Morning. The appliance brand we build for wants a robot vacuum mop for ordinary flats: it sweeps, sucks and damp-mops in one go, on its own. They'd take 50,000 a year, and they reopen the price every year, so I want us at or under $85 for parts and labour from day one, with nothing in it we can't defend. It has to map the rooms and find its way in the dark, go under furniture with 110 mm of clearance, and get in between chair legs 380 mm apart and turn round there. Please keep it to 3.5 kg without water.

Floors are tiles, wood and low carpet, with door sills up to 12 mm and plenty of hair. They ask for a fan rated at 3,000 Pa, at least 0.25 m/s, three hours on the lowest suction, and at least 0.4 litres each of dust and water. It should clean right up to the skirting. A push of 5 N at the front should be enough to make it turn away. People must be able to empty the dust without turning it over, and clear hair without tools. It has to pass household appliance safety (IEC 60335).

The charging dock already exists: 19 V, 1 A, with two contacts 77 mm apart that press up from below as the robot drives on nose first. The system voltage is 14.4 V lithium. As you know, we're plastics moulders with a hand assembly line. We have no paint shop, so parts look the way they leave the tool, and I don't want anyone on the line setting gear play or belt tension.

---

**Turning round between chair legs**

The 380 mm gap settles the outline. A body 340 mm wide with a square front has corners 240 mm from its centre (170 × √2), so it sweeps 480 mm when it turns. A round one sweeps little more than its own diameter, provided the wheels' axle runs through the middle. So I take a round body of 170 mm radius. The rubber strip on the bumper stands out to 171.2 mm, which makes the swept circle 342 mm.

I draw the robot belly up: z = 0 is the highest point, the floor is at z = 99, and +y is forward.

A round nose keeps a wide brush out of corners. I use a 140 mm roller between the wheels and two side brushes that reach 73 mm from their hubs, 48 mm past the rim, to bring dirt in from the skirting.

A camera would keep the top flat, but it fails in the dark, so I buy a laser scanner. Its turret adds 22 mm to a 77 mm body. The total of 99 mm passes under 110 mm.

**Who sits where in 77 mm**

The 115 × 39 × 35 mm battery goes ahead of the roller. It is the heaviest bought unit, and there it helps to hold the centre of mass ahead of the axle and the front caster on the floor. Dust goes up from the roller through a 60 × 11 mm throat into a bin behind it, then through the filter and a duct to the fan at the rear.

A bin that slides out backwards would have to pass the fan, so it lifts out under a top lid and the robot stays on its wheels. Less the filters and finger wells, about 0.44 l is left for dust. The water tank lies flat under the rear half: about 29,000 mm² inside by 15.4 mm deep gives 0.44 l.

If the tank were fixed, the cloth would take weight off the driven wheels. Springs would do the same. I let the tank float 2 mm and lie on the floor by its own weight. The price is uneven pressure: about 6.4 N when full and 2 N when empty.

**Wheels that drop but don't lift the robot**

Each wheel sits on a 56 mm arm that swings 28.5°, so the tyre drops 27 mm. The motor lies on the pivot axis, and the sleeve round it is the arm's journal. That saves a pivot shaft, and the motor's leads only twist. When the arm is home the axle passes within 0.1 mm of the robot's centre.

A tension spring pulls on a horn. At about 16 N and a 24 mm lever it gives 16 × 24/56 = 7 N at the tyre. I estimate that each wheel carries 10 N, so the arm rests on its stop and the ride height stays fixed. The split of weight has to be weighed.

For the drive I take 0.1 rolling drag on 30 N, and 0.5 friction on a full 6.4 N tank. That is 6.2 N, or 0.10 N·m per 66 mm wheel. I rate the drive at 0.15 N·m, with 0.6 at peak. At 87 rpm the robot does 0.3 m/s and each wheel needs 1.4 W, from a 4 W brushed motor through 57:1.

Bought brushless wheel units would be quieter, but the price aim rules them out. We mould gears ourselves, and fixed shaft centres in one moulded case need no setting. The wheel trains alternate acetal and nylon, so like never runs on like. The last mesh carries 0.6/0.0133 = 45 N at peak on 5 mm of face. The cases are glass-filled nylon, and the axle runs in two ball bearings.

The roller needs 0.04 N·m at 1,300 rpm, 5.4 W, from a 9 W motor through 5.9:1. Its train uses the same third gear as the wheels, which saves a tool. A belt would need tensioning, so I use none. Each side brush needs 0.025 N·m at 160 rpm, 0.4 W, from a 1 W motor.

**Hair, sills and knocks**

Flanges on the roller's ends and a shroud behind each wheel keep hair from the bearings. The roller's guard opens when two latches are pinched, the roller lifts out, and the side brushes pull off their pegs. No tool is needed.

The caster's cup leads with a 45° ramp that meets sills up to about 16 mm. At 0.3 friction that takes 1.9 times the caster's load: 15 N on about 8 N, plus 3 N of tank drag, against 0.7 × 20 = 14 N of grip. Unless the caster weighs in lighter, the ramp must be flatter. Behind it the belly clears the floor by only 8 mm and the roller's guard by less, so a narrow 12 mm sill will rub there while the sprung wheels push on. A wheel climbing 12 mm against half the drag of a full tank needs 10 N × 25.5 mm + 1.6 N × 21 mm = 0.29 N·m, which the motor has. The tyre's grip on the edge is the doubt: head-on it takes a friction of (10 × 25.5 + 1.6 × 21)/(10 × 21 − 1.6 × 25.5) = 1.7, and rubber on wood gives about 0.7. The tyre needs deeper cleats that hook over the edge; their depth has to be found by trial, and they may add noise. The guard's front steps down 3.5 mm from the belly and meets the sill before the tyres do. With a friction of 0.3, a slope 3 mm long would take a push of over twice the load on the edge. I make it 6 mm long, which takes 1.1 times the load. It may still catch, so it has to be tried along with the tyres.

The bumper slides 4 mm, and a light barrier trips after 1.5 mm. A 0.5 mm stainless leaf presses it forward at about 0.5 N/mm, so the trip takes under 1 N plus friction. As drawn, the leaf's tips stand about a quarter of a millimetre off the bumper at rest. There is no preload, so the leaf needs more bend, and the last bit of return needs a trial.

**Making it at 50,000 a year**

That volume carries injection tools for nearly everything. The chassis, door and roller housing are ABS with main walls of 1.8 to 2.4 mm. The top shell, lid and bumper are PC-ABS, which takes knocks and comes out of a polished tool glossy, since we can't paint. Draft is mostly 0.5 to 1°. The screwed joints use two diameters of thread-forming screw; only the motors take machine screws. The drop sensors and the power switch snap in.

We buy the motors with pinions pressed on, the bearings, laser, fan, pump, battery and filters. The fan hangs in rubber grommets. Foam seals the air path, and both bin ports slope 6° so that they meet their gaskets only as the bin seats.

**Leads, water, assembly and service**

The main board lies over the battery with plugs round its edge. Leads to the rear lie in forks beside the wheels. The hoses stay behind the wheels, away from the board, and end in loose silicone sockets that follow the tank's float.

The modules are built aside, then go into the chassis from above: roller drive, wheels under their caps, side drives, pump, fan, board, bin and bumper. The top shell is plugged in while held above, then closed with six screws from below. The battery, roller, guard and tank go in last, from the belly. The battery sits behind a door with two screws, and a 6.3 A fuse on the main board guards it.

**Check against the brief**

- 110 mm clearance: met, 99 mm.
- Turning between legs 380 mm apart: met, 342 mm; the side brushes bend.
- 3.5 kg: not shown, as 3.0 kg is a budget. Bought units take about 1.0 kg; the rest has to be summed from the model and confirmed on the scales.
- Mapping in the dark: the laser serves it; to be tested.
- 3,000 Pa: met as the fan's rating. The roller's mouth will see less.
- 0.25 m/s: met, 0.3.
- Three hours: 14.4 V × 4.5 Ah = 65 Wh, over an estimated mean of 21 W, is 3.1 h, too close on a guess. The shafts take 2 × 0.9 + 5.4 + 2 × 0.4 = 8 W, or some 16 W with motor and gear losses; laser and pump add 2 W. That leaves 3 W for fan and board, so a bigger pack or a slower roller may be needed. It can hold only at the lowest suction and is to be tested.
- 0.4 l of dust and of water: met as room, about 0.44 each, though the last 0.03 l of water stays below the pump's dip tube. The bin's inlet lies half way up, so how full it gets before dust blocks the flap is to be tested.
- Low carpet: to be tested; the cloth lies on it unless the tank is taken off. Carpet and mopping in one run is therefore not met, and a lift for the tank would cost another drive. The laser looks over carpet and can't map it. Question to the brand: may the owner mark carpet in an app, to be barred while the tank is on, and carpet get its own run without it?
- 12 mm sills: not met by the sums above, to be tested with the new tyre, and the weakest point.
- Skirting: the side brushes reach it; pick-up to be tested. The cloth stops some 17 mm short, so mopping there is not met and needs a cloth that overhangs.
- 5 N push: under 1 N by calculation; friction to be tested.
- Dust emptied upright, hair cleared from the roller and side brushes without tools: met. The caster's wheel snaps out; the pull is to be tried by hand. Filling the tank does mean turning the robot over and peeling back a corner of the cloth.
- Dock: spacing met, with pads 77 mm apart; contact to be tested on the dock. At 0.8 A a full charge takes six hours or more.
- IEC 60335: to be tested, to parts 1 and 2-2; the ABS round the battery and board may need a flame-retardant grade.
- No paint, no setting on the line: met.
- $85: not costed; quotes and line times have to be summed before tools are ordered. Brushed motors, our own gears, the shared gear and the few screw sizes serve it.

**What comes next**

The model that follows has none of the changes named above, neither the new tyre nor anything for carpet.

1. Drive trial tyres over a 12 mm sill with the tank full, then redraw the tyre, and the guard's front and the caster's ramp too if they catch. This holds up release.
2. Get the brand's answer on carpet. This holds up release too, as a no changes the tank's mounting.

design.py (build123d, millimetres) builds the pieces and their assembly, and ends with product, the parts list, where each made piece names the folder of its shop programs. Its other words: bodies: what moves as one, the first standing still; joins: how the copies of a body hold; joints: a tree, each at 0 in the pose drawn; stops: copies that meet at the end of a range; couples: gears, screws, belts and cables; followers: pushed along until they touch; springs: their two ends; cables: drawn only; order: each copy with the way it comes from, and how far; show: about six seconds of the product at work; bends: pressed aside as the other moves; limbs: a latch, tab or flap that bends as part of its piece; yearly: how many are made in a year; spec: the ratings, loads, sizes and flows of such a product; drives: what moves each axis. Part 1 of 4:

FILE: design.py
from functools import cache
from math import acos, atan2, cos, degrees, hypot, pi, radians, sin, sqrt, tan

from build123d import *


SIDES = (-1, 1)
CUT = Mode.SUBTRACT
WALL, THIN, SHELL_WALL, RIB_T = 2.0, 1.6, 2.4, 1.3  # most walls; small cases; chassis, top shell and lid; tall ribs
DRAFT, DEEP_DRAFT = 1.0, 0.75
BIG, SMALL = 2.9, 2.2  # the two sizes of thread-forming screw
PILOT = {BIG: 2.3, SMALL: 1.75}
CLEAR = {BIG: 3.3, SMALL: 2.6}
BOSS = {BIG: 6.0, SMALL: 4.6}

# Body
RADIUS, HEIGHT = 170, 99
TOP, SHOULDER, SEAM, BELLY = 22, 30, 72, 91  # top face, end of its round, rear seam, underside
FLOOR = BELLY - WALL  # the underside's inner face round the roller
SHOULDER_R, EDGE_R = 169.3, 8
SPLIT_Y, FRONT_WALL_TOP = -9, 32.7  # the rear wall ends at SPLIT_Y; ahead of it the bumper hides the chassis
BELLY_RIM = [(-9, 158), (10.6, 158), (12.4, 163.5), (24, 163.5), (26, 158.8), (31.5, 158.8), (34.5, 162.3), (51.5, 162.3),
             (55, 155.5), (67, 155.5), (69, 159.8), (79.7, 159.8), (81.3, 155.5)]  # angle, radius
EAR_RIM = [(RADIUS, SEAM), (169.9, 77), (158.6, BELLY)]  # radius, z: beside the wheels
REAR_RIM, REAR_Y = [(RADIUS, SEAM), (169.9, 77), (150, BELLY)], -130  # and behind the tank
RAMP_Y, RAMP_ANGLE = 120, 13.4
FRONT_NOTCH, SIDE_NOTCH = (56, 49), (20, 38, 52)  # half width, z; from y, to y, z
WELLS = [(s * x, y) for x, y in ((54.5, 115.5), (156.5, -16), (80, -119)) for s in SIDES]
WELL_D, WELL_FLOOR = 8.5, 40
VENT_COLUMNS, VENT_PITCH, VENT_SIZE, VENT_ROWS = 11, 16.5, (12.5, 3), (52, 58.5, 65)
BIN_BAY_X, BIN_BAY_Y, BIN_BAY_TOP, WHEEL_BAY_X = 98.1, (-94.3, -20.1), 32, 142.7  # inner walls
FORKS_Y, LEAD_X, LEAD_Z = (12, -26), 147.3, (36.2, 38, 39.8)  # forks that hold the leads beside the wheels

# Sensors and pads in the belly: angle, radius, z of the seat
DROP_SEATS = [(74.5, 154.7, 81.8), (105.5, 154.7, 81.8), (17.9, 158.3, 90), (162.1, 158.3, 90)]
DROP_FACE, DROP_BODY = (7.4, 24), (4.8, 19.6)
SWITCH_SEAT, SWITCH_FACE, SWITCH_BODY = (-8, 164.6, 80), (6.6, 8.6), (4, 5.6)
PAD_X, PAD_Y, PAD_SIZE, PAD_T = 38.5, 128.5, (18, 13), 0.5
PAD_SEAT, PAD_PLINTH, PAD_TAB = 87, 88.2, 5

# Battery and door
BAY_X, BAY_Y, BAY_Z = 59.5, (57, 99), 52
PACK, BATTERY_PAD = (115, 39, 35), (80, 22, 3)  # four pouch cells
BLADES_AT, BLADES_FACE, BLADES_BODY, BLADES_DEPTH = (40, 84), (10, 18), (7, 14), 5.6  # the pack's connector
DOOR = [(64, 55, 5), (64, 107, 6), (44, 109, 25), (21, 119, 0)]
DOOR_T, DOOR_TAB_X = 1.8, 30
DOOR_SCREWS = [(s * 23.5, 112) for s in SIDES]
LABEL, LABEL_AT = (69, 39, 0.25), (3.5, 76)

# Caster
CASTER_Y, SOCKET_R, SOCKET_Z = 133.5, 23.3, 66
CUP_R, CUP_RIM, CUP_TOP, CUP_FLOOR = 22.5, 71.8, 94, 73.6
CUP_LIP_R, CUP_SLOPE = 16, 45  # from its lip round the wheel, the cup's leading side is a ramp for sills
TRAIL, CASTER_D, CASTER_W, CROWN, CASTER_PIN = 5.5, 25, 21, 2, (3, 28)
STEM_D, STEM_L, STEM_HEAD, STEM_BOSS, THRUST_WASHER = 4, 18, (7, 1.4), 57, (4.3, 9, 0.8)

# Wheels. An arm's own frame: x from the pivot to the axle, z outboard from the motor's face.
TYRE_D, TYRE_W, TYRE_X, RIM_D, TREAD_BLOCKS = 66, 20, 111.5, 58.2, 30
PIVOT_Y, PIVOT_Z, ARM_X = 56, 68, 122.5
ARM_OUT, ARM_TRAVEL = 26.5, 28.5
WHEEL_STAGES = [(0.5, 12, 26), (0.5, 14, 36), (0.6, 12, 42), (0.7, 13, 38)]  # module, pinion, wheel
SHIFT, THINNING = 0.3, 0.12  # profile shift; each tooth is thinned by this, in modules
CASE_FLOOR, CASE_TOP, COVER_T = 1.8, 13.1, 1.8
GEAR_Z, GEAR_LENGTH, PIN, PIN_Z = 3.6, 9, (2, 14), 0.7
PIN_TIGHT, PIN_LOOSE = PIN[0] - 0.02, PIN[0] + 0.14
SLEEVE_R, SLEEVE_L, SLEEVE_DRAFT, JOURNAL_R = 14.15, 30, 0.5, 14.27  # radii at the motor's face
CASE_SCREWS = [(x, s * y) for x, y in ((12, 10.8), (46.8, 13.9)) for s in SIDES]
AXLE_D, AXLE_CHAMFER, AXLE_SPAN, AXLE_BEARINGS = 5, 0.4, (-19.4, 12.6), (-12.5, -3.2)
AXLE_END_D, AXLE_STEP = 4.5, (2, 2.6)  # the gear's end, whose knurl must pass the bearings
HORN_LEAN, HOOK_R, STOP_R, STOP_D, NOSE_R, HOME_X = 12, 25, 21, 4, 16.5, 132.6
SLOT = [(100, -33.5, 1), (125, -33.5, 1), (125, -17, 0), (142, -17, 1), (139.5, 53.5, 1), (121.6, 53.5, 1),
        (121.6, 42, 0), (100, 42, 1)]
CRADLES = [(92.7, 38.5), (98.2, 33), (119.8, 43)]  # x and rear end of the ribs that seat an arm
CAP_SCREWS = [(96.3, 37.7), (93.6, 74), (118.3, 74)]
HOOK_X, SPRING_X, SPRING_POST_Y, SPRING_POST_Z, WHEEL_SPRING_D = 124.8, 127.3, -47.5, 42, 6.5
SPRING_POSTS = [(s * SPRING_X, SPRING_POST_Y) for s in SIDES]
LIFT_SWITCH, LIFT_SWITCH_AT = (12.8, 6.5, 5.8), (108.5, PIVOT_Y - 11.4, 50.6)

# Side brushes. A gearbox's own frame: x from the motor to the output, z from the motor's face.
HUB_X, HUB_Y, HUB_Z, HUB_D, DISH_R, DISH_Z = 110.5, 94.5, 85, 21, 38, 83
BRUSH_REACH, BRUSH_RISE, TUFT_ANGLES, BRUSH_PEG, PEG_NECK = 73, 11, (0, 120, 240), 4.4, 3.8
BRUSH_CORE = (10, 2.2)  # across, high
SIDE_STAGES = [(0.5, 9, 54), (0.5, 9, 46)]
SIDE_TURN, SIDE_Z, SIDE_DEPTH, SIDE_SHAFT = 151, 64.9, 9.6, 7
SIDE_EARS = [(-16.5, 0), (5, 18.5)]
SIDE_NOSE_REACH, SIDE_NOSE_TURN, SIDE_NOSE_R = 17.5, 15, 5  # a third, flat ear, placed from the output
SIDE_RIB_Y, SIDE_RIB_H = 4, 3  # two ribs on the lid lead the push of a brush that is put on to that ear

# Roller and guard
ROLLER_Y, ROLLER_Z, ROLLER_R, BRISTLE_R, ROLLER_HALF, ROWS = 20.5, 78.5, 21.2, 21.7, 70, 6
CORE_R, GROOVE_R, CORE_BORE, ROLLER_PEG = 11.6, 9.5, 14, 4.4
TUNNEL_X, TUNNEL_R, HOUSING_PART = (-85, 73.5), 22, 80
HOUSING_SCREWS = [(s * x, y) for x, y in ((70.5, 52.5), (94.6, 0)) for s in SIDES]
ROLLER_PINION, ROLLER_IDLER, ROLLER_WHEEL, TRAY_DEPTH = 12, 17, 22, 16.4
TRAY_SCREWS = [(x, s * y) for x, y in ((11, 10.5), (40.5, 11.6)) for s in SIDES]
GUARD_X, GUARD_Y, GUARD_TOP, MOUTH_X, MOUTH_Y = 91, (-15.2, 48.2), 94.5, 72, (2.9, 37.3)
WIRE_X, WIRE_Y, WIRE_D = 24, (1.3, 40.6), 1.2
LATCH_Y, LATCH_T, KNOB_X, LATCH_TRAVEL, LATCH_END = -8.7, 3, 33.5, 4, 12
LATCH_SCREW_X = (17, 79)  # each latch slides under a washer on either side of its knob
LATCH_SCREWS = [(s * x, LATCH_Y) for s in SIDES for x in LATCH_SCREW_X]
LATCH_Z, LATCH_SPRING_Z = FLOOR - LATCH_T - 0.15, FLOOR - 1.75

# Air: throat, bin, filters, duct, fan
PORT, THROAT_X, THROAT_Z, OUTLET_Z, DUCT_Y = (60, 11), -16, 51, 39.5, -94.3
GASKET_T, GASKET_SQUEEZE, PORT_SLOPE = 3, 0.8, 6  # both ports slope, so that they meet their gaskets only as the bin seats
BIN_X, BIN_Y, BIN_Z, BIN_WALL, BIN_DRAFT = 97.7, (-91, -20.5), (28.4, 72.6), 1.8, 0.75
BIN_LID_Z, BIN_SEAL, BIN_LIFT = 27, (3, 2), 90  # the lid's inner face; its seal's width and thickness
BIN_HINGE_Y, BIN_HINGE_X, KNUCKLE_R, BIN_LUG_W, BIN_LID_OPEN = -94.2, (52, 76), 2.4, 3.5, 120
BIN_LATCH_X, BIN_LATCH_Z, BIN_CATCH = 35, 44, (8, 1.5)  # the catch's width, and how far it stands out
BIN_KEY_Y, BIN_KEY_X, BIN_KEY_END = -66, 100.5, 64  # a rib at each end, off the middle: the bin goes in one way only
BIN_MAGNET, FLAP = (BIN_X - 5.5, -78, 67.7), (64, 18, 0.5)
BIN_GATE = (0, sum(BIN_Y) / 2)
FILTER, FILTER_Y, FILTER_FRAME, FILTER_SEAL_T, MESH_T = (96, 10, 42), -81.8, 3, 3, 2
FAN_Y, FAN_R, FAN_Z, DUCT_Z = -128.5, 33, (49.5, 71), (30.6, 48)
FAN_SCREWS, FAN_EAR_R = [(-42, -118), (42, -104), (42, -132)], 6
GROMMET_D, GROMMET_GROOVE, GROMMET_H = 11, 8, 5  # in the fan's ears, round bosses on which the duct is screwed tight

# Water
TANK = [(91, -22.5, 8), (95.5, -43.5, 4), (153.5, -43.5, 10), (145, -83.5, 60), (118, -118.5, 100), (72, -152.5, 14)]
RECESS_Z, TANK_RIM, TANK_FACE, CLOTH_T = 75, 77, 94, 3
TANK_FLOAT = 2  # the tank rests on the floor by its own weight, about half way along this
TANK_HOOK_X, TANK_LATCH_Y, TANK_SCREW_Y, PLUG_AT = 76, -163.9, -159.3, (82, -31.5)
WATER_PORTS = [(-104.5, -58), (-104.5, -74)]  # delivery, suction
PORT_D, PORT_Z, PORT_NECK, TANK_VENT, MEMBRANE = 9.2, 68.5, 6, (0, -100), (8, 0.3)
OUTLET_PITCH, BRANCHES_Y, GROOVE = 66, (-50, -56, -62, -68), 0.6
TAPES = [(s * x, y) for x, y in ((127, -55), (50, -132)) for s in SIDES]
FRONT_TAPE, FRONT_TAPE_Y = (146, 12, 0.5), -30.5
TANK_MAGNET = (100, -107)
HALL_SENSORS, HALL_EAR = [(104, BIN_MAGNET[1]), TANK_MAGNET], -7.5  # they find the bin and the tank
PUMP_AT, PUMP_SCREWS = (-124, -74, 62), [(-140, -66), (-109, -91)]
SPEAKER_AT, SPEAKER_EAR = (125, -77, 64), 20

# Bumper
BUMPER_TRAVEL, BUMPER_Z, LIP_R = 4, (30.4, 78), 149
STRIP_T, STRIP_SCREW_R, STRIP_ANGLES = 3, 165.8, (3.7, 29.5, 57.5, 83)
STRIP_RIM = [(-4, 160), (9.7, 160), (12.3, 166.2), (25.5, 166.2), (27.3, 161.8), (32, 162), (34.5, 165.6), (53, 166.2),
             (56, 159.5), (67, 159.5), (69, 164.1), (80.2, 164.1), (82, 160.5), (84, 161), (86.5, 164.4), (89, 165.2)]
GUIDE_PEGS = [(s * 110, 112) for s in SIDES]
NOSE_SHELL_R = SHOULDER_R - BUMPER_TRAVEL - 0.5  # the top shell stays behind the pressed bumper
BUMP_SENSOR_X, BUMP_SENSOR_Y, BUMP_SENSOR_Z, BUMP_TRIP = 70, 120.5, 28.5, 1.5  # the beam is cut after BUMP_TRIP
BUMP_SCREWS = [(s * BUMP_SENSOR_X, BUMP_SENSOR_Y - 9.5) for s in SIDES]
FRONT_PANE, SIDE_PANE = (90, 44, 36, 16), (169.7, 54, 21, 30)  # angle, z, width, height
RUB_ANGLE, RUB_Z = 18, (69, 76)
LEAF_Y, LEAF_Z, LEAF_T, LEAF_ROOT, LEAF_ARM, LEAF_BEND = 151.5, (37, 43), 0.5, 12, 51.5, 3
LEAF_FOOT_Z, LEAF_SCREWS = 46.5, [(s * 4.5, 145) for s in SIDES]

# Top: turret, lid, buttons
TURRET_Y, TURRET_R, TURRET_RIM, PLATEAU_Z, LASER_R, LASER_EAR_Z = 36, 46, 7, 19, 31, 27
TURRET_SCREWS = [(s * 28.3, TURRET_Y + t * 28.3) for s in SIDES for t in SIDES]
LID_X, LID_FRONT, HINGE_Y, HINGE_Z, TRUNNION_D, LID_OPEN = 110.5, -15.3, -100, 26.2, 4.4, 94
FINGER_X, FINGER_Y, FINGER_Z = (50, 78), (-18, 0), 29  # two dishes ahead of the lid
KEEPER_REACH, KEEPER_Z, TAIL_X, TAIL_L, TAIL_T = 5.2, 29.5, 85, 20, 3
LID_STOP_Y = HINGE_Y + TAIL_T / 2 + TAIL_L * sin(radians(LID_OPEN - 90)) + 0.15  # where the open lid's tails bear
KEEPERS = [(s * (LID_X + 3.2), HINGE_Y - KEEPER_REACH) for s in SIDES]
MAGNETS, MAGNET_Z, STRIKER_Z = [(s * 102.3, -49.5) for s in SIDES], 24, 29.4
HOLLOW_POSTS = [(at, STRIKER_Z) for at in MAGNETS] + [(at, SPRING_POST_Z) for at in SPRING_POSTS]
BUTTON_X, BUTTON_Y, BUTTON_D, BUTTON_BOARD_Z = 11, 120, 15, 31
BUTTON_SCREWS = [(s * 26, BUTTON_Y) for s in SIDES]
BUTTON_BOARD, BUTTON_PLUG = [(31, 103, 2), (31, 130, 2)], (16, 106.3)

# Main board
BOARD = [(64, 54, 2), (64, 140, 10)]
BOARD_Z, BOARD_T, BOARD_WELL_D = 44, 1.6, 12
BOARD_SCREWS = [(s * x, y) for x, y in ((46, 74), (14, 128)) for s in SIDES]
BOARD_PROPS = [(s * 55, 96) for s in SIDES]
TURRET_PROPS, TURRET_PROP = [(s * 18, 73) for s in SIDES], 5  # they pass through the board to the battery's bay
UPRIGHT_PLUGS = {"battery": (50, 87), "buttons": (50, 102), "fan": (-50, 86), "laser": (-50, 99),
                 "wall": (-50, 61), "pump": (-59.5, 59.5), "presence": (52.8, 70.5),
                 **{f"{hand} {name}": (s * 59.5, y) for hand, s in (("left", -1), ("right", 1))
                    for name, y in (("wheel", 72), ("brush", 83.5), ("side drop", 92), ("bump", 101.5))}}
EDGE_PLUGS = {"power switch": (56, BOARD[0][1]), "speaker": (47, BOARD[0][1]), "roller": (37, BOARD[0][1]),
              "dock": (14, BOARD[1][1]),
              **{f"{hand} {name}": (s * x, BOARD[1][1]) for hand, s in (("left", -1), ("right", 1))
                 for name, x in (("pad", 24), ("front drop", 34))}}
WHEEL_MOTOR, SIDE_MOTOR, ROLLER_MOTOR = (24.4, 30.8), (24.4, 18.5), (27.7, 38)  # diameter, length
MOTOR_HOLES = {"wheel": 8.5, "side": 8, "roller": 8}  # each side of the shaft of an RK-370, an RF-310 and an RS-385
MOTOR_THREADS = {"wheel": (3, 0.5), "side": (2, 0.4), "roller": (2.5, 0.45)}  # their screws have a locking patch


def shafts(stages):
    """Where the shafts of a gear train stand, in a row from the motor."""
    at = [0]
    for module, pinion, wheel in stages:
        at.append(at[-1] + module * (pinion + wheel) / 2)
    return at


WHEEL_SHAFTS, SIDE_SHAFTS = shafts(WHEEL_STAGES), shafts(SIDE_STAGES)
ROLLER_STAGES = [(WHEEL_STAGES[2][0], ROLLER_PINION, ROLLER_IDLER), (WHEEL_STAGES[2][0], ROLLER_IDLER, WHEEL_STAGES[2][2]),
                 (WHEEL_STAGES[3][0], WHEEL_STAGES[3][1], ROLLER_WHEEL)]  # the third wheel gear serves here too
ROLLER_SHAFTS = shafts(ROLLER_STAGES)
ARM_L = WHEEL_SHAFTS[-1]


def polar(angle, radius):
    return radius * cos(radians(angle)), radius * sin(radians(angle))


STRIP_SCREWS = [polar(90 + s * (90 - a), STRIP_SCREW_R) for a in STRIP_ANGLES for s in SIDES]
ARM = {s: Plane((s * ARM_X, PIVOT_Y, PIVOT_Z), (0, *polar(180 - ARM_OUT, 1)), (s, 0, 0)).location for s in SIDES}
SIDE_BOX = {s: Location((s * HUB_X, HUB_Y, SIDE_Z), (0, 0, 270 + s * (SIDE_TURN - 90))) * Pos(-SIDE_SHAFTS[-1], 0)
            for s in SIDES}
SIDE_NOSE = Pos(SIDE_SHAFTS[-1], 0) * Rot(0, 0, -SIDE_NOSE_TURN)  # in the right gearbox: x from the output to the third ear
SIDE_NOSE_AT = tuple((SIDE_NOSE * Pos(SIDE_NOSE_REACH, 0)).position)
TRAY = Plane((TUNNEL_X[1], ROLLER_Y, ROLLER_Z - ROLLER_SHAFTS[-1]), (0, 0, 1), (1, 0, 0)).location
ROLLER = TRAY * Pos(ROLLER_SHAFTS[-1], 0, -TUNNEL_X[1])  # z along the roller, from its middle
OVER = Rot(180, 0, 0)


# ---------------------------------------------------------------- outlines and features

def outline(corners, grow=0.0):
    """A face through corners (x, y, radius), its sides moved outward by grow."""
    points = [Vector(c[0], c[1]) for c in corners]
    radii = [c[2] if len(c) > 2 else 0 for c in corners]
    if sum(a.cross(b).Z for a, b in zip(points, points[1:] + points[:1])) < 0:
        points, radii = points[::-1], radii[::-1]
    ends = []
    for k, (p, r) in enumerate(zip(points, radii)):
        a, b = (p - points[k - 1]).normalized(), (points[(k + 1) % len(points)] - p).normalized()
        turn = atan2(a.cross(b).Z, a.dot(b))
        out = Vector(a.Y + b.Y, -a.X - b.X).normalized()
        p += out * (grow / cos(turn / 2))
        way = 1 if turn > 0 else -1
        r = max(r + way * grow, 0) if r else 0
        reach = r * abs(tan(turn / 2))
        ends.append((p - a * reach, p - out * (way * r * (1 / cos(turn / 2) - 1)), p + b * reach, r))
    edges = []
    for k, (start, middle, end, r) in enumerate(ends):
        edges.append(Edge.make_line(ends[k - 1][2], start))
        if r:
            edges.append(Edge.make_three_point_arc(start, middle, end))
    return Face(Wire(edges))


def whole(half):
    """The corners of a symmetric outline from those of its right half."""
    return half + [(-c[0], *c[1:]) for c in reversed(half)]


def rect(x0, x1, y0, y1, r=0.0, grow=0.0):
    return outline([(x0, y0, r), (x1, y0, r), (x1, y1, r), (x0, y1, r)], grow)


def oblong(size, r=0.0, grow=0.0, at=(0, 0)):
    return rect(at[0] - size[0] / 2, at[0] + size[0] / 2, at[1] - size[1] / 2, at[1] + size[1] / 2, r, grow)


def disc(d, at=(0, 0)):
    return Face(Wire.make_circle(d / 2, Plane((*at, 0))))


def rim(half, grow=0.0):
    """A symmetric face through (angle, radius); neighbours of like radius are joined by an arc."""
    stations = half + [(180 - a, r) for a, r in reversed(half)]
    edges = []
    for (a, r), (b, q) in zip(stations, stations[1:] + stations[:1]):
        start, end = polar(a, r + grow), polar(b, q + grow)
        if abs(r - q) < 1 and b > a:
            edges.append(Edge.make_three_point_arc(start, polar((a + b) / 2, (r + q) / 2 + grow), end))
        else:
            edges.append(Edge.make_line(start, end))
    return Face(Wire(edges))


def hull(circles, grow=0.0):
    """The face that a band round the circles (x, y, radius) encloses."""
    circles = [(x, y, r + grow) for x, y, r in circles]
    touched = [max(circles, key=lambda c: c[0] * cos(radians(a + 0.3)) + c[1] * sin(radians(a + 0.3)) + c[2])
               for a in range(360)]
    ring = [c for k, c in enumerate(touched) if c != touched[k - 1]]
    pairs = list(zip(ring, ring[1:] + ring[:1]))
    normals = [atan2(b[1] - a[1], b[0] - a[0]) - acos((a[2] - b[2]) / hypot(b[0] - a[0], b[1] - a[1])) for a, b in pairs]

    def on(c, angle):
        return c[0] + c[2] * cos(angle), c[1] + c[2] * sin(angle)

    edges = []
    for k, (a, b) in enumerate(pairs):
        start, end = normals[k - 1], normals[k]
        edges.append(Edge.make_three_point_arc(on(a, start), on(a, start + (end - start) % (2 * pi) / 2), on(a, end)))
        edges.append(Edge.make_line(on(a, end), on(b, end)))
    return Face(Wire(edges))


def teeth(module, count, shift=0.0, gap_behind=False):
    """Involute teeth of 20 degrees, with a tooth on +x, or with a gap on -x."""
    angle, pitch = radians(20), module * count / 2
    base, tip, root = pitch * cos(angle), pitch + module * (0.95 + shift), pitch - module * (1.25 - shift)

    def half(r):
        roll = acos(min(base / r, 1))
        return degrees((pi / 2 + 2 * shift * tan(angle) - THINNING) / count + tan(angle) - angle - tan(roll) + roll)

    start = max(base, root) if count < 20 else root
    flank, edges = (start, (start + tip) / 2, tip), []
    for k in range(count):
        middle = 360 * k / count + (180 + 180 / count) * gap_behind
        rise, fall = [polar(middle - half(r), r) for r in flank], [polar(middle + half(r), r) for r in flank[::-1]]
        foot, heel = polar(middle - half(root), root), polar(middle + half(root), root)
        edges += [Edge.make_three_point_arc(*rise), Edge.make_line(rise[2], fall[0]), Edge.make_three_point_arc(*fall),
                  Edge.make_line(heel, polar(middle + 360 / count - half(root), root))]
        if start > root:
            edges += [Edge.make_line(foot, rise[0]), Edge.make_line(fall[2], heel)]
    return Face(Wire(edges))


def prism(face, z0, z1, draft=DRAFT):
    """The face at z0, drawn to z1; it narrows on the way, or widens if the draft is negative."""
    solid = Solid.extrude(face.moved(Pos(0, 0, z0)), (0, 0, z1 - z0))
    if not draft:
        return solid
    sides = [f for f in solid.faces() if abs(f.normal_at().Z) < 0.5]
    return solid.draft(sides, Plane((0, 0, z0), z_dir=(0, 0, z1 - z0)), draft)


def post(at, d, z0, z1, draft=DRAFT):
    """A round post or hole, d across at z0."""
    plane, length = Plane((*at[:2], z0), z_dir=(0, 0, z1 - z0)), abs(z1 - z0)
    if not draft:
        return Solid.make_cylinder(d / 2, length, plane)
    return Solid.make_cone(d / 2, d / 2 - length * tan(radians(draft)), length, plane)


def boss(at, screw, top, root):
    return post(at, BOSS[screw], top, root, -0.6)


def pilot(at, screw, mouth, end):
    return post(at, PILOT[screw] + 0.1, mouth, end, 0.5)


def seat(at, d, mouth, end, lead=0.4):
    """A plain bore with a lead-in chamfer at its mouth."""
    inward = lead if end > mouth else -lead
    return turned([(0, mouth), (d / 2 + lead, mouth), (d / 2, mouth + inward), (d / 2, end), (0, end)], at)


def cross(at, size, end, root):
    """A post of two crossed ribs."""
    return [prism(oblong(rib, at=at), end, root, -0.5) for rib in ((size[0], RIB_T), (RIB_T, size[1]))]


def turned(profile, at=(0, 0)):
    """A body of revolution from (radius, z, corner radius)."""
    return Solid.revolve(Plane.XZ * outline(profile), 360, Axis.Z).moved(Pos(*at))


def along_x(face, x0, x1, draft=0):
    """A face drawn in (y, z), from x0 to x1."""
    return prism(face, x0, x1, draft).moved(Plane.YZ.location)


def along_y(face, y0, y1, draft=0):
    """A face drawn in (x, z), from y0 to y1."""
    return prism(face, -y0, -y1, draft).moved(Plane.XZ.location)


def both(*solids):
    return [*solids, *(s.mirror(Plane.YZ) for s in solids)]


def seat_place(place):
    return Rot(0, 0, place[0]) * Pos(place[1], 0, place[2])


def spot(place, x=0, y=0, z=0):
    return tuple((place * Pos(x, y, z)).position)


def side_ears(s):
    return [spot(SIDE_BOX[s], x, -s * y)[:2] for x, y in SIDE_EARS]


def side_nose_screws():
    return [spot(SIDE_BOX[s], SIDE_NOSE_AT[0], s * SIDE_NOSE_AT[1])[:2] for s in SIDES]


def speaker_screws():
    return [(SPEAKER_AT[0], SPEAKER_AT[1] + s * SPEAKER_EAR) for s in SIDES]


def door_outline(grow=0.0):
    return outline(whole(DOOR), grow)


def tank_outline(grow=0.0):
    return outline(whole(TANK), grow)


SNAP_INS = [(at, DROP_FACE, DROP_BODY) for at in DROP_SEATS] + [(SWITCH_SEAT, SWITCH_FACE, SWITCH_BODY)]
RECESS_GAP = 0.6
RECESS = [*TANK[:2], (200, TANK[1][1]), (200, TANK[-1][1])]
STEP_Y, EAR_Y = TANK[0][1] + RECESS_GAP, TANK[1][1] + RECESS_GAP
HALL_Z = RECESS_Z - SHELL_WALL - 5.6


# ---------------------------------------------------------------- chassis

def behind_split(z0, z1, y0, y1):
    """All that lies behind a face that leans from y0 at z0 to y1 at z1."""
    return along_x(outline([(y0, z0), (y1, z1), (-220, z1), (-220, z0)]), -220, 220)


@cache
def tub(inset):
    """The chassis as a solid body with its outer pockets; with an inset, the room inside it."""
    def lathe(rim_points):
        (r0, z0), (r1, z1), (r2, z2) = rim_points
        return turned([(0, z0 - inset), (r0 - inset, z0 - inset), (r1 - inset, z1 - inset / 2, 4 - inset),
                       (r2 - inset / 2, z2 - inset), (0, z2 - inset)])

    above, belly = HEIGHT + 1, BELLY - inset
    with BuildPart() as rear:
        add(lathe(EAR_RIM))
        add(prism(rect(-220, 220, -220, REAR_Y), SEAM - 5, above, 0), mode=CUT)
        add(lathe(REAR_RIM))
        add(along_x(outline([(SPLIT_Y - inset + 0.4, SEAM - 3), (SPLIT_Y - inset, above), (220, above), (220, SEAM - 3)]),
                    -220, 220), mode=CUT)
    with BuildSketch() as plan:
        add(rim(BELLY_RIM, -inset))
        with Locations((0, CASTER_Y)):
            Circle(SOCKET_R + WALL - inset)
    with BuildPart() as body:
        add(prism(plan.sketch.face(), belly, FRONT_WALL_TOP - inset, -DEEP_DRAFT))
        if not inset:
            add(behind_split(FRONT_WALL_TOP, SEAM, SPLIT_Y + 3, SPLIT_Y + 0.4), mode=CUT)
        add(prism(rect(-220, 220, -220, SPLIT_Y - 8), SEAM - 3, above, 0), mode=CUT)
        add(rear.part)
        ramp_y = RAMP_Y - inset / 8
        add(along_x(outline([(ramp_y, belly), (180, belly - (180 - ramp_y) * tan(radians(RAMP_ANGLE))), (180, above),
                             (ramp_y, above)]), -150, 150), mode=CUT)
        # dishes for the side brushes, each with a ring under the hub
        dish = [(0, HUB_Z - 0.4 - inset), (12.5 - inset, HUB_Z - 0.4 - inset), (13.2 - inset, DISH_Z - inset),
                (15, DISH_Z - inset), (DISH_R + 3, BELLY + 1 - inset), (0, above)]
        add([turned(dish, (s * HUB_X, HUB_Y)) for s in SIDES], mode=CUT)
        add(prism(outline(whole(RECESS), RECESS_GAP + inset), RECESS_Z - inset, above, -DRAFT), mode=CUT)
        # room for the tank's latch, and a finger well each side of it
        add(prism(rect(-22, 22, -200, REAR_Y, 0, inset), RECESS_Z - inset, above, -DRAFT), mode=CUT)
        add(prism(rect(-28, 28, -162.5, REAR_Y, 4, inset), RECESS_Z - inset, above, -DRAFT), mode=CUT)
        # pockets for the battery's door and the battery
        add(prism(door_outline(0.25 + inset), BELLY - DOOR_T - inset, above, -DRAFT), mode=CUT)
        add(prism(rect(-BAY_X, BAY_X, *BAY_Y, 3, inset), BELLY, BAY_Z - inset, DEEP_DRAFT), mode=CUT)
        add(post((0, CASTER_Y), 2 * (SOCKET_R + inset) - 0.1, BELLY, SOCKET_Z - inset), mode=CUT)
        add([prism(rect(-face[0] / 2, face[0] / 2 + 8, -face[1] / 2, face[1] / 2, 2, 0.3 + inset), -inset, 15, -3)
            .moved(seat_place(at)) for at, face, _ in SNAP_INS], mode=CUT)
        add(both(prism(oblong(PAD_SIZE, 1.5, 1.6 + inset, (PAD_X, PAD_Y)), PAD_SEAT - inset, above, -3)), mode=CUT)
        if not inset:
            add(both(prism(oblong(PAD_SIZE, 2, -1.1, (PAD_X, PAD_Y)), PAD_SEAT, PAD_PLINTH)))
            add(both(prism(oblong((13, 3), at=(DOOR_TAB_X, BAY_Y[0] - 0.75)), BELLY, BELLY - 6)), mode=CUT)
            # a lead-in for each bolt of the guard
            add(both(along_y(outline([(GUARD_X - 0.5, BELLY), (GUARD_X + 0.9, BELLY), (GUARD_X + 0.2, BELLY - 1.2)]),
                             LATCH_Y - 5, LATCH_Y + 5)), mode=CUT)
            # ribs that centre the battery over its connector
            add(both(*[prism(rect(PACK[0] / 2 + 0.1, BAY_X + 0.5, y - 0.8, y + 0.8), BAY_Z, BAY_Z + 16, 0.5)
                       for y in (BAY_Y[0] + 8, BAY_Y[1] - 8)],
                     *[prism(oblong((THIN, 2), at=(BLADES_AT[0], sum(BAY_Y) / 2 + s * (PACK[1] / 2 + 1.1))),
                             BAY_Z, BAY_Z + 16, 0.5) for s in SIDES]))
    return body.part


def wells(wall):
    """Tubes that rise from the belly: six for the shell's screws, four posts that they keep thin, two water sockets' seats."""
    return [*[post(at, WELL_D + 2 * wall, BELLY, WELL_FLOOR - WALL * bool(wall), 0.85) for at in WELLS],
            *[post(at, 4.2 + 2 * wall, RECESS_Z, top + 11.5 - wall, 0.85) for at, top in HOLLOW_POSTS],
            *[post(at, PORT_D + 2 * wall, RECESS_Z, PORT_Z - SHELL_WALL * bool(wall), 0.5) for at in WATER_PORTS]]


def journal(x0, x1):
    """The room for the right wheel motor's sleeve."""
    r = JOURNAL_R + (x1 - ARM_X) * tan(radians(SLEEVE_DRAFT))
    return post((PIVOT_Y, PIVOT_Z), 2 * r, x1, x0, SLEEVE_DRAFT).moved(Plane.YZ.location)


def cradle(x0, x1, y0, y1):
    """A rib with a round seat for the wheel motor's sleeve."""
    return prism(rect(x0, x1, y0, y1), PIVOT_Z + 0.1, FLOOR + 0.5, -0.5) - journal(x0 - 1, x1 + 1)


def spring_gusset():
    """Takes the wheel spring's pull from its post down to the belly."""
    rear, top = SPRING_POST_Y + 2.3, SPRING_POST_Z + 7.4
    side = along_x(outline([(rear, top), (EAR_Y + 1.5, top), (-19, FLOOR + 1), (rear, FLOOR + 1)]), SPRING_X - 2, SPRING_X + 2)
    return side & prism(rect(SPRING_X - THIN / 2, SPRING_X + THIN / 2, rear - 1, 0), top, FLOOR + 1, -0.5)


def inner_walls():
    """Walls round the bin and the wheels, stops for the bin and its lid, and the forks for the leads."""
    x, (rear, front), outer, behind = BIN_BAY_X, BIN_BAY_Y, WHEEL_BAY_X, EAR_Y + 0.6
    prop_x, prop_top = FINGER_X[0] + 1.5, FINGER_Z + WALL + 0.1

    def wall(x0, x1, y0, y1, top):
        return prism(rect(x0, x1, y0, y1), top, FLOOR + 1, -0.5)

    forks = [wall(outer + 0.8, LEAD_X + 3.5, y - RIB_T / 2, y + RIB_T / 2, LEAD_Z[0] - 2.2)
             - prism(oblong((3.8, 4), at=(LEAD_X, y)), LEAD_Z[-1] + 2.7, SHOULDER, -DRAFT) for y in FORKS_Y]
    # the bin's keys run in a slot of each side wall, which opens to a funnel
    funnel = along_x(outline(whole([(4.2, BIN_BAY_TOP - 1), (1.1, BIN_BAY_TOP + 4)])).moved(Pos(BIN_KEY_Y, 0)), x - 1, x + 3)
    sides = [wall(x, x + RIB_T, *span, BIN_BAY_TOP) - funnel
             for span in ((LID_STOP_Y, BIN_KEY_Y - 1.15), (BIN_KEY_Y + 1.15, behind + 2))]
    # the front wall's ribs carry the top shell, and so the turret, under its finger dishes
    props = [wall(prop_x + along, prop_x + along + RIB_T, front + 0.5, LID_FRONT - 0.9, prop_top) for along in (0.5, 13)]
    return both(*sides, wall(x, x + RIB_T, front - 7, PIVOT_Y - 22, BIN_BAY_TOP),
                wall(38, x + 0.5, rear - RIB_T, rear, BIN_BAY_TOP + 4), wall(75, 75 + RIB_T, rear - 0.5, BIN_Y[0] + 0.05, 50),
                wall(prop_x, prop_x + 15, front, front + RIB_T, prop_top), *props,
                wall(outer, outer + RIB_T, behind - 0.3, 24, 40), wall(x + 0.5, outer + 0.5, behind, behind + RIB_T, 52),
                spring_gusset(), *forks)


def wall_notches():
    """Room in the front wall for the bumper's spring and its two sensors."""
    return [prism(rect(-FRONT_NOTCH[0], FRONT_NOTCH[0], 142, 175), FRONT_NOTCH[1], SHOULDER, -3),
            prism(rect(-175, -148, *SIDE_NOTCH[:2]), SIDE_NOTCH[2], SHOULDER, -3)]


def chassis_bosses():
    """Place, screw, top and foot of each boss inside the chassis."""
    recess, socket, bay = RECESS_Z - SHELL_WALL, SOCKET_Z - SHELL_WALL, BAY_Z - SHELL_WALL
    return [
        *[((s * x, y), BIG, PIVOT_Z, FLOOR if y < PIVOT_Y else DISH_Z) for x, y in CAP_SCREWS for s in SIDES],
        *[(at, BIG, SIDE_Z + SIDE_DEPTH + THIN, foot) for s in SIDES for at, foot in zip(side_ears(s), (FLOOR, FLOOR - 3.5))],
        *[(at, BIG, SIDE_Z + 2 * THIN, DISH_Z - 1) for at in side_nose_screws()],
        *[(at, BIG, HOUSING_PART, FLOOR + 0.5) for at in HOUSING_SCREWS],
        *[(at, BIG, DUCT_Z[1], recess) for at in FAN_SCREWS],
        *[(at, BIG, PUMP_AT[2] + 2, recess) for at in PUMP_SCREWS],
        *[(at, BIG, SPEAKER_AT[2], recess) for at in speaker_screws()],
        *[(at, BIG, top, top + 10) for at, top in HOLLOW_POSTS],
        *[(at, SMALL, BOARD_Z, bay if at[1] < BAY_Y[1] else socket) for at in BOARD_SCREWS],
        *[(at, SMALL, LEAF_FOOT_Z, socket) for at in LEAF_SCREWS],
        *[((x, y + HALL_EAR), SMALL, HALL_Z, recess) for x, y in HALL_SENSORS],
    ]


@cache
def make_chassis():
    recess, above = RECESS_Z - SHELL_WALL, HEIGHT + 1
    with BuildPart() as inside:
        add([boss(at, screw, top, foot + (4 if foot > RECESS_Z else 1)) for at, screw, top, foot in chassis_bosses()])
        add([rib for at in FAN_SCREWS for rib in cross(at, (GROMMET_D, GROMMET_D), DUCT_Z[1] + GROMMET_H, recess + 1)])
        add(wells(THIN))
        # a web ties the front water socket's seat to the post and the wall beside it
        add(prism(rect(MAGNETS[0][0], -BIN_BAY_X - 1, WATER_PORTS[0][1], MAGNETS[0][1]), PORT_Z - SHELL_WALL, recess + 1, 0))
        add(inner_walls())
        # thrust ribs and seats of the arms
        add(both(prism(rect(138.4, 140, PIVOT_Y - 2, PIVOT_Y + 6), PIVOT_Z - 4, FLOOR + 1, -0.5),
                 prism(oblong((2.4, 4), at=(97.6, HOUSING_SCREWS[-1][1])), HOUSING_PART + 0.5, FLOOR + 1, -0.5)))
        for x0, y0 in CRADLES:
            add(both(*cradle(x0, x0 + THIN, y0, PIVOT_Y + 17).solids()))
        add(post((0, CASTER_Y), 8, STEM_BOSS, SOCKET_Z, -DRAFT))
        add([post(at, 2.4, BOARD_Z, BAY_Z - 1, -DRAFT) for at in BOARD_PROPS])
        add([post(at, BOSS[SMALL] + 0.4, FLOOR - 8, FLOOR, -0.6) for at in DOOR_SCREWS])
        add(prism(disc(400), SEAM + 1, above, 0) - tub(SHELL_WALL / 2), mode=CUT)
    with BuildPart() as chassis:
        add(tub(0))
        add(tub(SHELL_WALL), mode=CUT)
        # a thinner seat for the roller's housing and for the guard's tongues and bolts
        add(prism(rect(-97, 97, GUARD_Y[0] - 1, GUARD_Y[1] + 4), FLOOR, FLOOR - 0.6, -30), mode=CUT)
        add(inside.part)
        add(wells(0), mode=CUT)
        add(both(prism(outline(SLOT), BELLY, RECESS_Z - 0.5, -0.5)), mode=CUT)
        add(prism(rect(-GUARD_X, GUARD_X, *GUARD_Y, 2, 0.3), BELLY, FLOOR - 0.1, -DRAFT), mode=CUT)
        add([pilot(at, screw, top, foot) for at, screw, top, foot in chassis_bosses()], mode=CUT)
        add([pilot(at, SMALL, BELLY, FLOOR - 6.8) for at in DOOR_SCREWS], mode=CUT)
        add([post(at, CLEAR[BIG], WELL_FLOOR + 1, WELL_FLOOR - 3, -DRAFT) for at in WELLS], mode=CUT)
        add([post((0, CASTER_Y), STEM_D + 0.15, SOCKET_Z + 1, STEM_BOSS - 1, -0.3),
             *[post((s * HUB_X, HUB_Y), SIDE_SHAFT + 4, BELLY, DISH_Z - 2, -0.5) for s in SIDES],
             *[post(at, PORT_NECK, PORT_Z + 1, PORT_Z - 3, -DRAFT) for at in WATER_PORTS]], mode=CUT)
        add(post(BIN_GATE, 10, recess, recess + 0.6, 45), mode=CUT)  # room for the stub of the bin's gate
        add([prism(oblong(body, 0, 0.1), 1, -SHELL_WALL - 0.5, -DRAFT).moved(seat_place(at)) for at, _, body in SNAP_INS],
            mode=CUT)
        add(both(*[prism(oblong((1.3, PAD_TAB + 0.1), at=(PAD_X + s * (PAD_SIZE[0] / 2 - 0.3), PAD_Y)), BELLY, PAD_SEAT - 3, 0)
                   for s in SIDES]), mode=CUT)
        # ways for the door's tabs, the tank's tongues and latch, the battery's connector and the bumper's spring and sensors
        add(both(prism(oblong((13, 3.4), at=(DOOR_TAB_X, BAY_Y[0] - 3.8)), BELLY - DOOR_T + 0.05, BELLY - 5, -DRAFT),
                 prism(rect(TANK_HOOK_X - 6.5, TANK_HOOK_X + 6.5, STEP_Y - 1, STEP_Y + 3), TANK_RIM + TANK_FLOAT + 0.05,
                       recess - 0.5, -DRAFT)), mode=CUT)
        add(prism(rect(-9, 9, TANK_LATCH_Y - 1.6, TANK_LATCH_Y + 2.5), RECESS_Z + 1, recess - 1, -DRAFT), mode=CUT)
        add(prism(oblong(BLADES_BODY, 0, 0.2, BLADES_AT), BAY_Z + 1, BAY_Z - SHELL_WALL - 0.5, -DRAFT), mode=CUT)
        add([notch - post((0, 145), 18, SEAM, SHOULDER - 1, 0) for notch in wall_notches()], mode=CUT)
    return chassis.part


def make_battery_door():
    with BuildPart() as door:
        with BuildSketch(Plane.XY.offset(BELLY - DOOR_T)):
            add(door_outline())
            with Locations((0, CASTER_Y)):
                Circle(SOCKET_R, mode=CUT)
        extrude(amount=DOOR_T)
        under = BELLY - DOOR_T
        add(both(prism(oblong((12, 6), 1, at=(DOOR_TAB_X, BAY_Y[0] - 1.8)), under, under - THIN)))  # tabs
        with Locations(*[(*at, BELLY) for at in DOOR_SCREWS]):
            CounterBoreHole(CLEAR[SMALL] / 2, 2.6, 0.8)
    return door.part


def make_label():
    with BuildPart() as label:
        with BuildSketch():
            RectangleRounded(*LABEL[:2], 1.5)
        extrude(amount=LABEL[2])
    return label.part


PAD_BEND, PAD_BARB, PAD_LEG = 0.5, 0.4, 7.5


def pad_leg():
    """A leg of a charging pad as (across, depth under the pad's face), for one side."""
    shoulder = PAD_PLINTH + PAD_T - PAD_SEAT
    barb = shoulder + SHELL_WALL + 0.05
    return [(PAD_SIZE[1] / 2, shoulder), (PAD_TAB / 2, shoulder), (PAD_TAB / 2, barb), (PAD_TAB / 2 + PAD_BARB, barb),
            (PAD_TAB / 2 + PAD_BARB, barb + 0.6), (PAD_TAB / 2 - 0.6, PAD_LEG)]


def make_charging_pad():
    half, r = PAD_SIZE[0] / 2, PAD_BEND
    section = whole([(half, PAD_T, r + PAD_T), (half, -PAD_LEG), (half - PAD_T, -PAD_LEG), (half - PAD_T, 0, r)])
    with BuildPart() as pad:
        add(along_y(outline(section), -PAD_SIZE[1] / 2, PAD_SIZE[1] / 2))
        side = whole([(PAD_SIZE[1] / 2, 1)] + [(y, PAD_T - depth) for y, depth in pad_leg()])
        add(along_x(outline(side), -half - 1, half + 1), mode=Mode.INTERSECT)
    return pad.part


# ---------------------------------------------------------------- caster
# Its stem and thrust washer get the gearboxes' grease before it is clipped in.

CASTER_Z, STEM_Z = HEIGHT - CASTER_D / 2, CUP_FLOOR - STEM_HEAD[1]


@cache
def cup_body(inset):
    dome = [(0, CUP_RIM - inset), (CUP_R - inset, CUP_RIM - inset), (CUP_R - 0.3 - inset, CUP_TOP - 9.5 - inset / 3, 16 - inset),
            (CUP_R - 5.5 - inset / 2, CUP_TOP - inset, 2), (0, CUP_TOP - inset)]
    lip, run = CUP_LIP_R - inset / sin(radians(CUP_SLOPE)), 1 / tan(radians(CUP_SLOPE))
    ramp = [(0, SOCKET_Z), (lip + (CUP_TOP - SOCKET_Z) * run, SOCKET_Z), (lip - (HEIGHT - CUP_TOP) * run, HEIGHT), (0, HEIGHT)]
    with BuildPart() as cup:
        add(turned(dome))
        add(turned(ramp, (0, TRAIL)), mode=Mode.INTERSECT)
        add(prism(oblong((CASTER_W + 1.2, CASTER_D + 1), 5, inset, (0, TRAIL)), CUP_FLOOR - 2 * inset, HEIGHT, -DRAFT), mode=CUT)
        if inset:
            add(prism(oblong((CASTER_PIN[1] + 0.5, CASTER_PIN[0]), 0, inset, (0, TRAIL)), CASTER_Z - 3.2, HEIGHT, -DRAFT),
                mode=CUT)
            add(prism(rect(-30, 30, TRAIL + 8, 30), CUP_RIM - 3, HEIGHT, -0.5), mode=CUT)
    return cup.part


def make_caster_cup():
    r = CASTER_PIN[0] / 2
    keyhole = whole([(r + 0.05, -r - 0.03, r), (r + 0.05, 0.9), (r - 0.2, 1.3), (r - 0.2, 1.7), (r + 0.5, 3), (r + 0.7, 10)])
    with BuildPart() as cup:
        add(cup_body(0))
        add(cup_body(THIN), mode=CUT)
        add(along_x(outline(keyhole).moved(Pos(TRAIL, CASTER_Z)), -CUP_R, CUP_R)
            & prism(oblong((CASTER_PIN[1] + 0.3, 10), at=(0, TRAIL)), CASTER_Z - 2, HEIGHT, -DRAFT), mode=CUT)
        add(post((0, 0), 8.5, CUP_RIM, SOCKET_Z + THRUST_WASHER[2]))
        add([post((0, 0), STEM_D - 0.03, STEM_Z, SOCKET_Z, 0),
             post((0, 0), STEM_HEAD[0] + 0.4, CUP_FLOOR + 1, STEM_Z)], mode=CUT)
    return cup.part


def make_caster_wheel():
    half, r = CASTER_W / 2, CASTER_D / 2
    with BuildPart() as wheel:
        with BuildSketch(Plane.XZ):
            with BuildLine():
                ThreePointArc((r - CROWN, -half), (r, 0), (r - CROWN, half))
                Polyline((r - CROWN, half), (0, half), (0, -half), (r - CROWN, -half))
            make_face()
        revolve(axis=Axis.Z)
        add([turned([(3.4, s * half), (r - 3.3, s * half), (r - 3.5, s), (3.7, s)]) for s in SIDES], mode=CUT)
        add([post((0, 0), CASTER_PIN[0] + 0.2, 0, s * (half + 1), -0.5) for s in SIDES], mode=CUT)
    return wheel.part


CLIP_GROOVE = (3.2, STEM_BOSS - 0.8 - STEM_Z, STEM_BOSS - 0.15 - STEM_Z)  # DIN 6799 3.2: diameter, from, to


def stem_profile():
    r = STEM_D / 2
    return [(0, -STEM_L), (r - 0.4, -STEM_L), (r, 0.4 - STEM_L), (r, 0), (STEM_HEAD[0] / 2, 0),
            (STEM_HEAD[0] / 2, STEM_HEAD[1] - 0.3), (STEM_HEAD[0] / 2 - 0.3, STEM_HEAD[1]), (0, STEM_HEAD[1])]


def make_caster_stem():
    with BuildPart() as stem:
        add(turned(stem_profile()))
        add(turned([(r, z) for r, z in ((CLIP_GROOVE[0] / 2, CLIP_GROOVE[1]), (STEM_D, CLIP_GROOVE[1]),
                                        (STEM_D, CLIP_GROOVE[2]), (CLIP_GROOVE[0] / 2, CLIP_GROOVE[2]))]), mode=CUT)
    return stem.part


# ---------------------------------------------------------------- gears
# Teeth and pins of all five gearboxes get a grease for plastics before their covers go on.

def wheel_teeth(stage):
    return teeth(stage[0], stage[2], -SHIFT, gap_behind=True)


def pinion_teeth(stage):
    return teeth(stage[0], stage[1], SHIFT)


def cluster(driven, driving, wheel_z, pinion_z):
    """A wheel and the next stage's pinion in one piece, loose on a 2 mm pin."""
    with BuildPart() as gear:
        add(prism(wheel_teeth(driven), *wheel_z, 0))
        add(prism(pinion_teeth(driving), *pinion_z, 0))
        web = driven[0] * (driven[2] / 2 - 1.55) - 1.5
        if web > 7.5:
            face, inward = (wheel_z[0], 1) if wheel_z[0] < pinion_z[0] else (wheel_z[1], -1)
            deep = face + inward * (wheel_z[1] - wheel_z[0] - THIN)
            add(turned([(3.2, face), (web, face), (web - 0.3, deep), (3.5, deep)]), mode=CUT)
        ends = (*wheel_z, *pinion_z)
        add(post((0, 0), PIN[0] + 0.12, min(ends), max(ends), 0), mode=CUT)
    return gear.part


LOW, HIGH = 3.5, 4  # the two layers of a gearcase: the first ends at LOW, the second begins at HIGH


def make_first_gear():
    return cluster(*WHEEL_STAGES[:2], (0, LOW), (LOW, GEAR_LENGTH))


def make_second_gear():
    return cluster(*WHEEL_STAGES[1:3], (HIGH + 0.5, HIGH + 4), (0, HIGH + 0.5))


def make_third_gear():
    return cluster(*WHEEL_STAGES[2:], (0, LOW), (LOW, GEAR_LENGTH))

def make_axle_gear():
    with BuildPart() as gear:
        add(prism(wheel_teeth(WHEEL_STAGES[3]), HIGH, GEAR_LENGTH, 0))
        add([post((0, 0), 8, HIGH, 0), post((0, 0), 6.6, 0, AXLE_BEARINGS[1] + 5 - GEAR_Z)])
        add(turned([(4.4, GEAR_LENGTH), (10.4, GEAR_LENGTH), (10.1, HIGH + 2), (4.7, HIGH + 2)]), mode=CUT)
        mouth, bore = AXLE_BEARINGS[1] + 5 - GEAR_Z, (AXLE_END_D - 0.08) / 2
        add(turned([(0, mouth), (AXLE_D / 2 + 0.15, mouth), (bore, mouth + 3.3), (bore, GEAR_LENGTH), (0, GEAR_LENGTH)]),
            mode=CUT)
    return gear.part


def pinion(stage, shift, length, bore):
    with BuildPart() as gear:
        add(prism(teeth(*stage[:2], shift), 0, length, 0))
        Hole((bore - 0.012) / 2)
    return gear.part


def gear_tray(circles, floor, depth, screws):
    """The walls and screw bosses of a gearbox, from its floor at z = 0."""
    with BuildPart() as tray:
        add(prism(hull(circles, 0.15), 0, floor + depth, 0.6))
        add(prism(hull(circles, -THIN), floor + depth, floor, 0.6), mode=CUT)
        add([post(at, BOSS[SMALL] - 0.3, floor + depth, floor, -0.6) for at in screws])
        add([pilot(at, SMALL, floor + depth, floor + depth - 8) for at in screws], mode=CUT)
    return tray.part


def motor_holes(kind, boss_d, z0, z1):
    return [post((0, 0), boss_d + 0.15, z0, z1, 0),
            *[post((0, s * MOTOR_HOLES[kind]), MOTOR_THREADS[kind][0] + 0.3, z0, z1, 0) for s in SIDES]]


def gear_cover(circles, pins, screws, pad, spots=()):
    """A flat cover, inner face at z = 0, with pads that keep the gears on their pins, and domes that keep the pins in."""
    with BuildPart() as cover:
        add(prism(hull(circles), 0, COVER_T))
        add([post((x, 0), 4.4, 0, -pad) for x in pins] + [post((x, 0), 2.4, 0, -long) for x, long in spots])
        add([post((x, 0), 4.4, COVER_T, COVER_T + 1.2) for x in pins])
        add([seat((x, 0), PIN_LOOSE, -pad, COVER_T + 0.3, 0.6) for x in pins], mode=CUT)
        with Locations(*[(*at, COVER_T) for at in screws]):
            CounterBoreHole(CLEAR[SMALL] / 2, 2.3, 0.6)
    return cover.part


# ---------------------------------------------------------------- wheel modules

ARM_HULL = [(0, 0, 6.5), (0, -8.5, 5), (12, -10.8, 2.7), (WHEEL_SHAFTS[3], 0, 15.6), (46.8, -13.9, 2.7), (ARM_L, 0, NOSE_R),
            (46.8, 13.9, 2.7), (12, 10.8, 2.7), (0, 8.5, 5)]
HORN_T, SHROUD_D, FLANK_RIB_X = 4, 46.5, 41


def on_horn(radius):
    return polar(90 + HORN_LEAN, radius)


@cache
def make_gearcase_right():
    outer, inner = AXLE_BEARINGS
    with BuildPart() as case:
        add(gear_tray(ARM_HULL, CASE_FLOOR, CASE_TOP - CASE_FLOOR, CASE_SCREWS))
        # the sleeve round the motor is the arm's journal
        add(post((0, 0), 2 * SLEEVE_R, 0, CASE_FLOOR, 0.6))
        add(post((0, 0), 2 * SLEEVE_R, 0, -SLEEVE_L, SLEEVE_DRAFT) - post((0, 0), WHEEL_MOTOR[0] + 0.1, 0, -SLEEVE_L, -0.5))
        # horn for the spring, with the peg that meets the stop and the lift switch
        add(prism(hull([(*on_horn(HOOK_R), 3.4), (0.5, 13.5, 3.5), (8.5, 13.5, 2)]), 0, HORN_T)
            - prism(hull(ARM_HULL, -1), CASE_FLOOR, HORN_T + 1, 0))
        add(post(on_horn(STOP_R), STOP_D, 0, -13.5, 0.5))
        add(post(on_horn(HOOK_R), 2, -1, HORN_T + 1, 0), mode=CUT)
        # a shroud closes the wheel's dish against hair
        add(prism(disc(SHROUD_D, (ARM_L, 0)), 0, -THIN) - prism(hull(ARM_HULL, -1.5), 0, -THIN, -DRAFT))
        # a rib across the flank that faces the floor, and one that stays the shroud
        add(prism(rect(FLANK_RIB_X - 0.7, FLANK_RIB_X + 0.7, -17.1, -15.2), 0, CASE_TOP, 0.6))
        add(along_x(outline([(-15.8, -0.5), (-21, -0.5), (-21, 0.4), (-15.8, 3)]),
                    CASE_SCREWS[-1][0] - 0.6, CASE_SCREWS[-1][0] + 0.6))
        # two seats for 685 bearings
        add(post((ARM_L, 0), 15, 0, outer))
        add([seat((ARM_L, 0), 10.96, outer, outer + 5), seat((ARM_L, 0), 10.96, CASE_FLOOR, inner),
             post((ARM_L, 0), 9, outer, inner)], mode=CUT)
        add([post((x, 0), 4.4, CASE_FLOOR, GEAR_Z - 0.15) for x in WHEEL_SHAFTS[1:4]])
        add([seat((x, 0), PIN_TIGHT, GEAR_Z - 0.15, PIN_Z, 0.3) for x in WHEEL_SHAFTS[1:4]], mode=CUT)
        add(motor_holes("wheel", 7.5, 0, CASE_FLOOR), mode=CUT)  # the pinion passes; the sleeve centres the motor
    return case.part


def make_gearcase_left():
    with BuildPart() as case:
        add(mirror(make_gearcase_right(), Plane.XZ, mode=Mode.PRIVATE))
    return case.part


def make_gearcase_cover():
    pad = CASE_TOP - GEAR_Z - GEAR_LENGTH - 0.25
    with BuildPart() as cover:
        add(gear_cover(ARM_HULL, WHEEL_SHAFTS[1:4], CASE_SCREWS, pad))
        add(post((0, 0), 5, COVER_T, COVER_T + 0.6))  # bears on the thrust rib
    return cover.part


STOP_Y = PIVOT_Y - STOP_R * sin(radians(ARM_OUT - HORN_LEAN)) - STOP_D / 2  # where the hanging arm's peg bears
HOME_Z = PIVOT_Z + ARM_L * sin(radians(ARM_OUT - ARM_TRAVEL)) - NOSE_R - 0.1  # and the nose of the arm that carries


@cache
def make_pivot_cap_right():
    """Holds the sleeve in its seat, stops the hanging arm and carries the lift switch."""
    x0, x1, r, top = 92.6, ARM_X - 0.3, JOURNAL_R + WALL, PIVOT_Z - WALL
    peg_z = PIVOT_Z - STOP_R - STOP_D / 2
    sx, sy, sz = LIFT_SWITCH_AT
    with BuildPart() as cap:
        add(along_x(disc(2 * r, (PIVOT_Y, PIVOT_Z)), x0, x1))
        add(prism(rect(x0, x1, PIVOT_Y - r - 1, PIVOT_Y + r + 1), PIVOT_Z, PIVOT_Z - r - 1), mode=Mode.INTERSECT)
        add([prism(hull([(x, y, 3.1), (x + (97 - x) * (x < 97), PIVOT_Y + (y - PIVOT_Y) * 0.7, 3.1)]), PIVOT_Z, top)
             for x, y in CAP_SCREWS])
        add(prism(rect(x1 - 3.7, x1 - 0.5, STOP_Y - 7, STOP_Y - 0.01), peg_z + 1, PIVOT_Z - 6, -0.5))
        add([post((sx + s * 3.25, sy - 1.5), 3.6, sz, PIVOT_Z - 4, -DRAFT) for s in SIDES])
        add([post((sx + s * 3.25, sy - 1.5), 2.04, sz, sz - LIFT_SWITCH[2], 0) for s in SIDES])
        add(journal(x0 - 5, x1 + 5), mode=CUT)
        add([post(at, CLEAR[BIG], top - 1, PIVOT_Z + 1, 0) for at in CAP_SCREWS], mode=CUT)
        add([post(at, 5.8, top, top - 12, -DRAFT) for at in CAP_SCREWS], mode=CUT)
    return cap.part


def make_pivot_cap_left():
    with BuildPart() as cap:
        add(mirror(make_pivot_cap_right(), Plane.YZ, mode=Mode.PRIVATE))
    return cap.part


RIM_TAPER, TYRE_STRETCH, TYRE_SINK, TYRE_KEYS = 0.2, 0.022, 0.15, [Rot(0, 0, 30 * k + 15) for k in range(12)]
WHEEL_Z = TYRE_X - TYRE_W / 2 - ARM_X  # the wheel's closed face, in the arm's frame


def make_wheel():
    r, hub = RIM_D / 2, AXLE_BEARINGS[0] - WHEEL_Z
    with BuildPart() as wheel:
        add(turned([(0, 0), (r, 0), (r - RIM_TAPER, TYRE_W - 1.6), (r - 1.7, TYRE_W - 1.6), (r - 2, WALL),
                    (4.7, WALL), (4.5, hub - 0.8),
                    (3.3, hub - 0.8), (3.3, hub), (0, hub)]))
        with Locations(*[Rot(0, 0, 60 * k) for k in range(6)]):  # ribs
            add(prism(rect(4, r - 1.5, -0.6, 0.6), WALL, hub - 2, 0.5))
        with Locations(*TYRE_KEYS):  # notches that drive the tyre
            add(prism(rect(r - 3, r + 1, -1.3, 1.3), TYRE_W - 3.2, TYRE_W, -3), mode=CUT)
        add(seat((0, 0), AXLE_D - 0.08, hub, AXLE_SPAN[0] - WHEEL_Z), mode=CUT)
        add([turned([(a, 0), (a + 1.2, 0), (a + 0.9, 0.4), (a + 0.3, 0.4)]) for a in (4, r - 2.6)], mode=CUT)
    return wheel.part
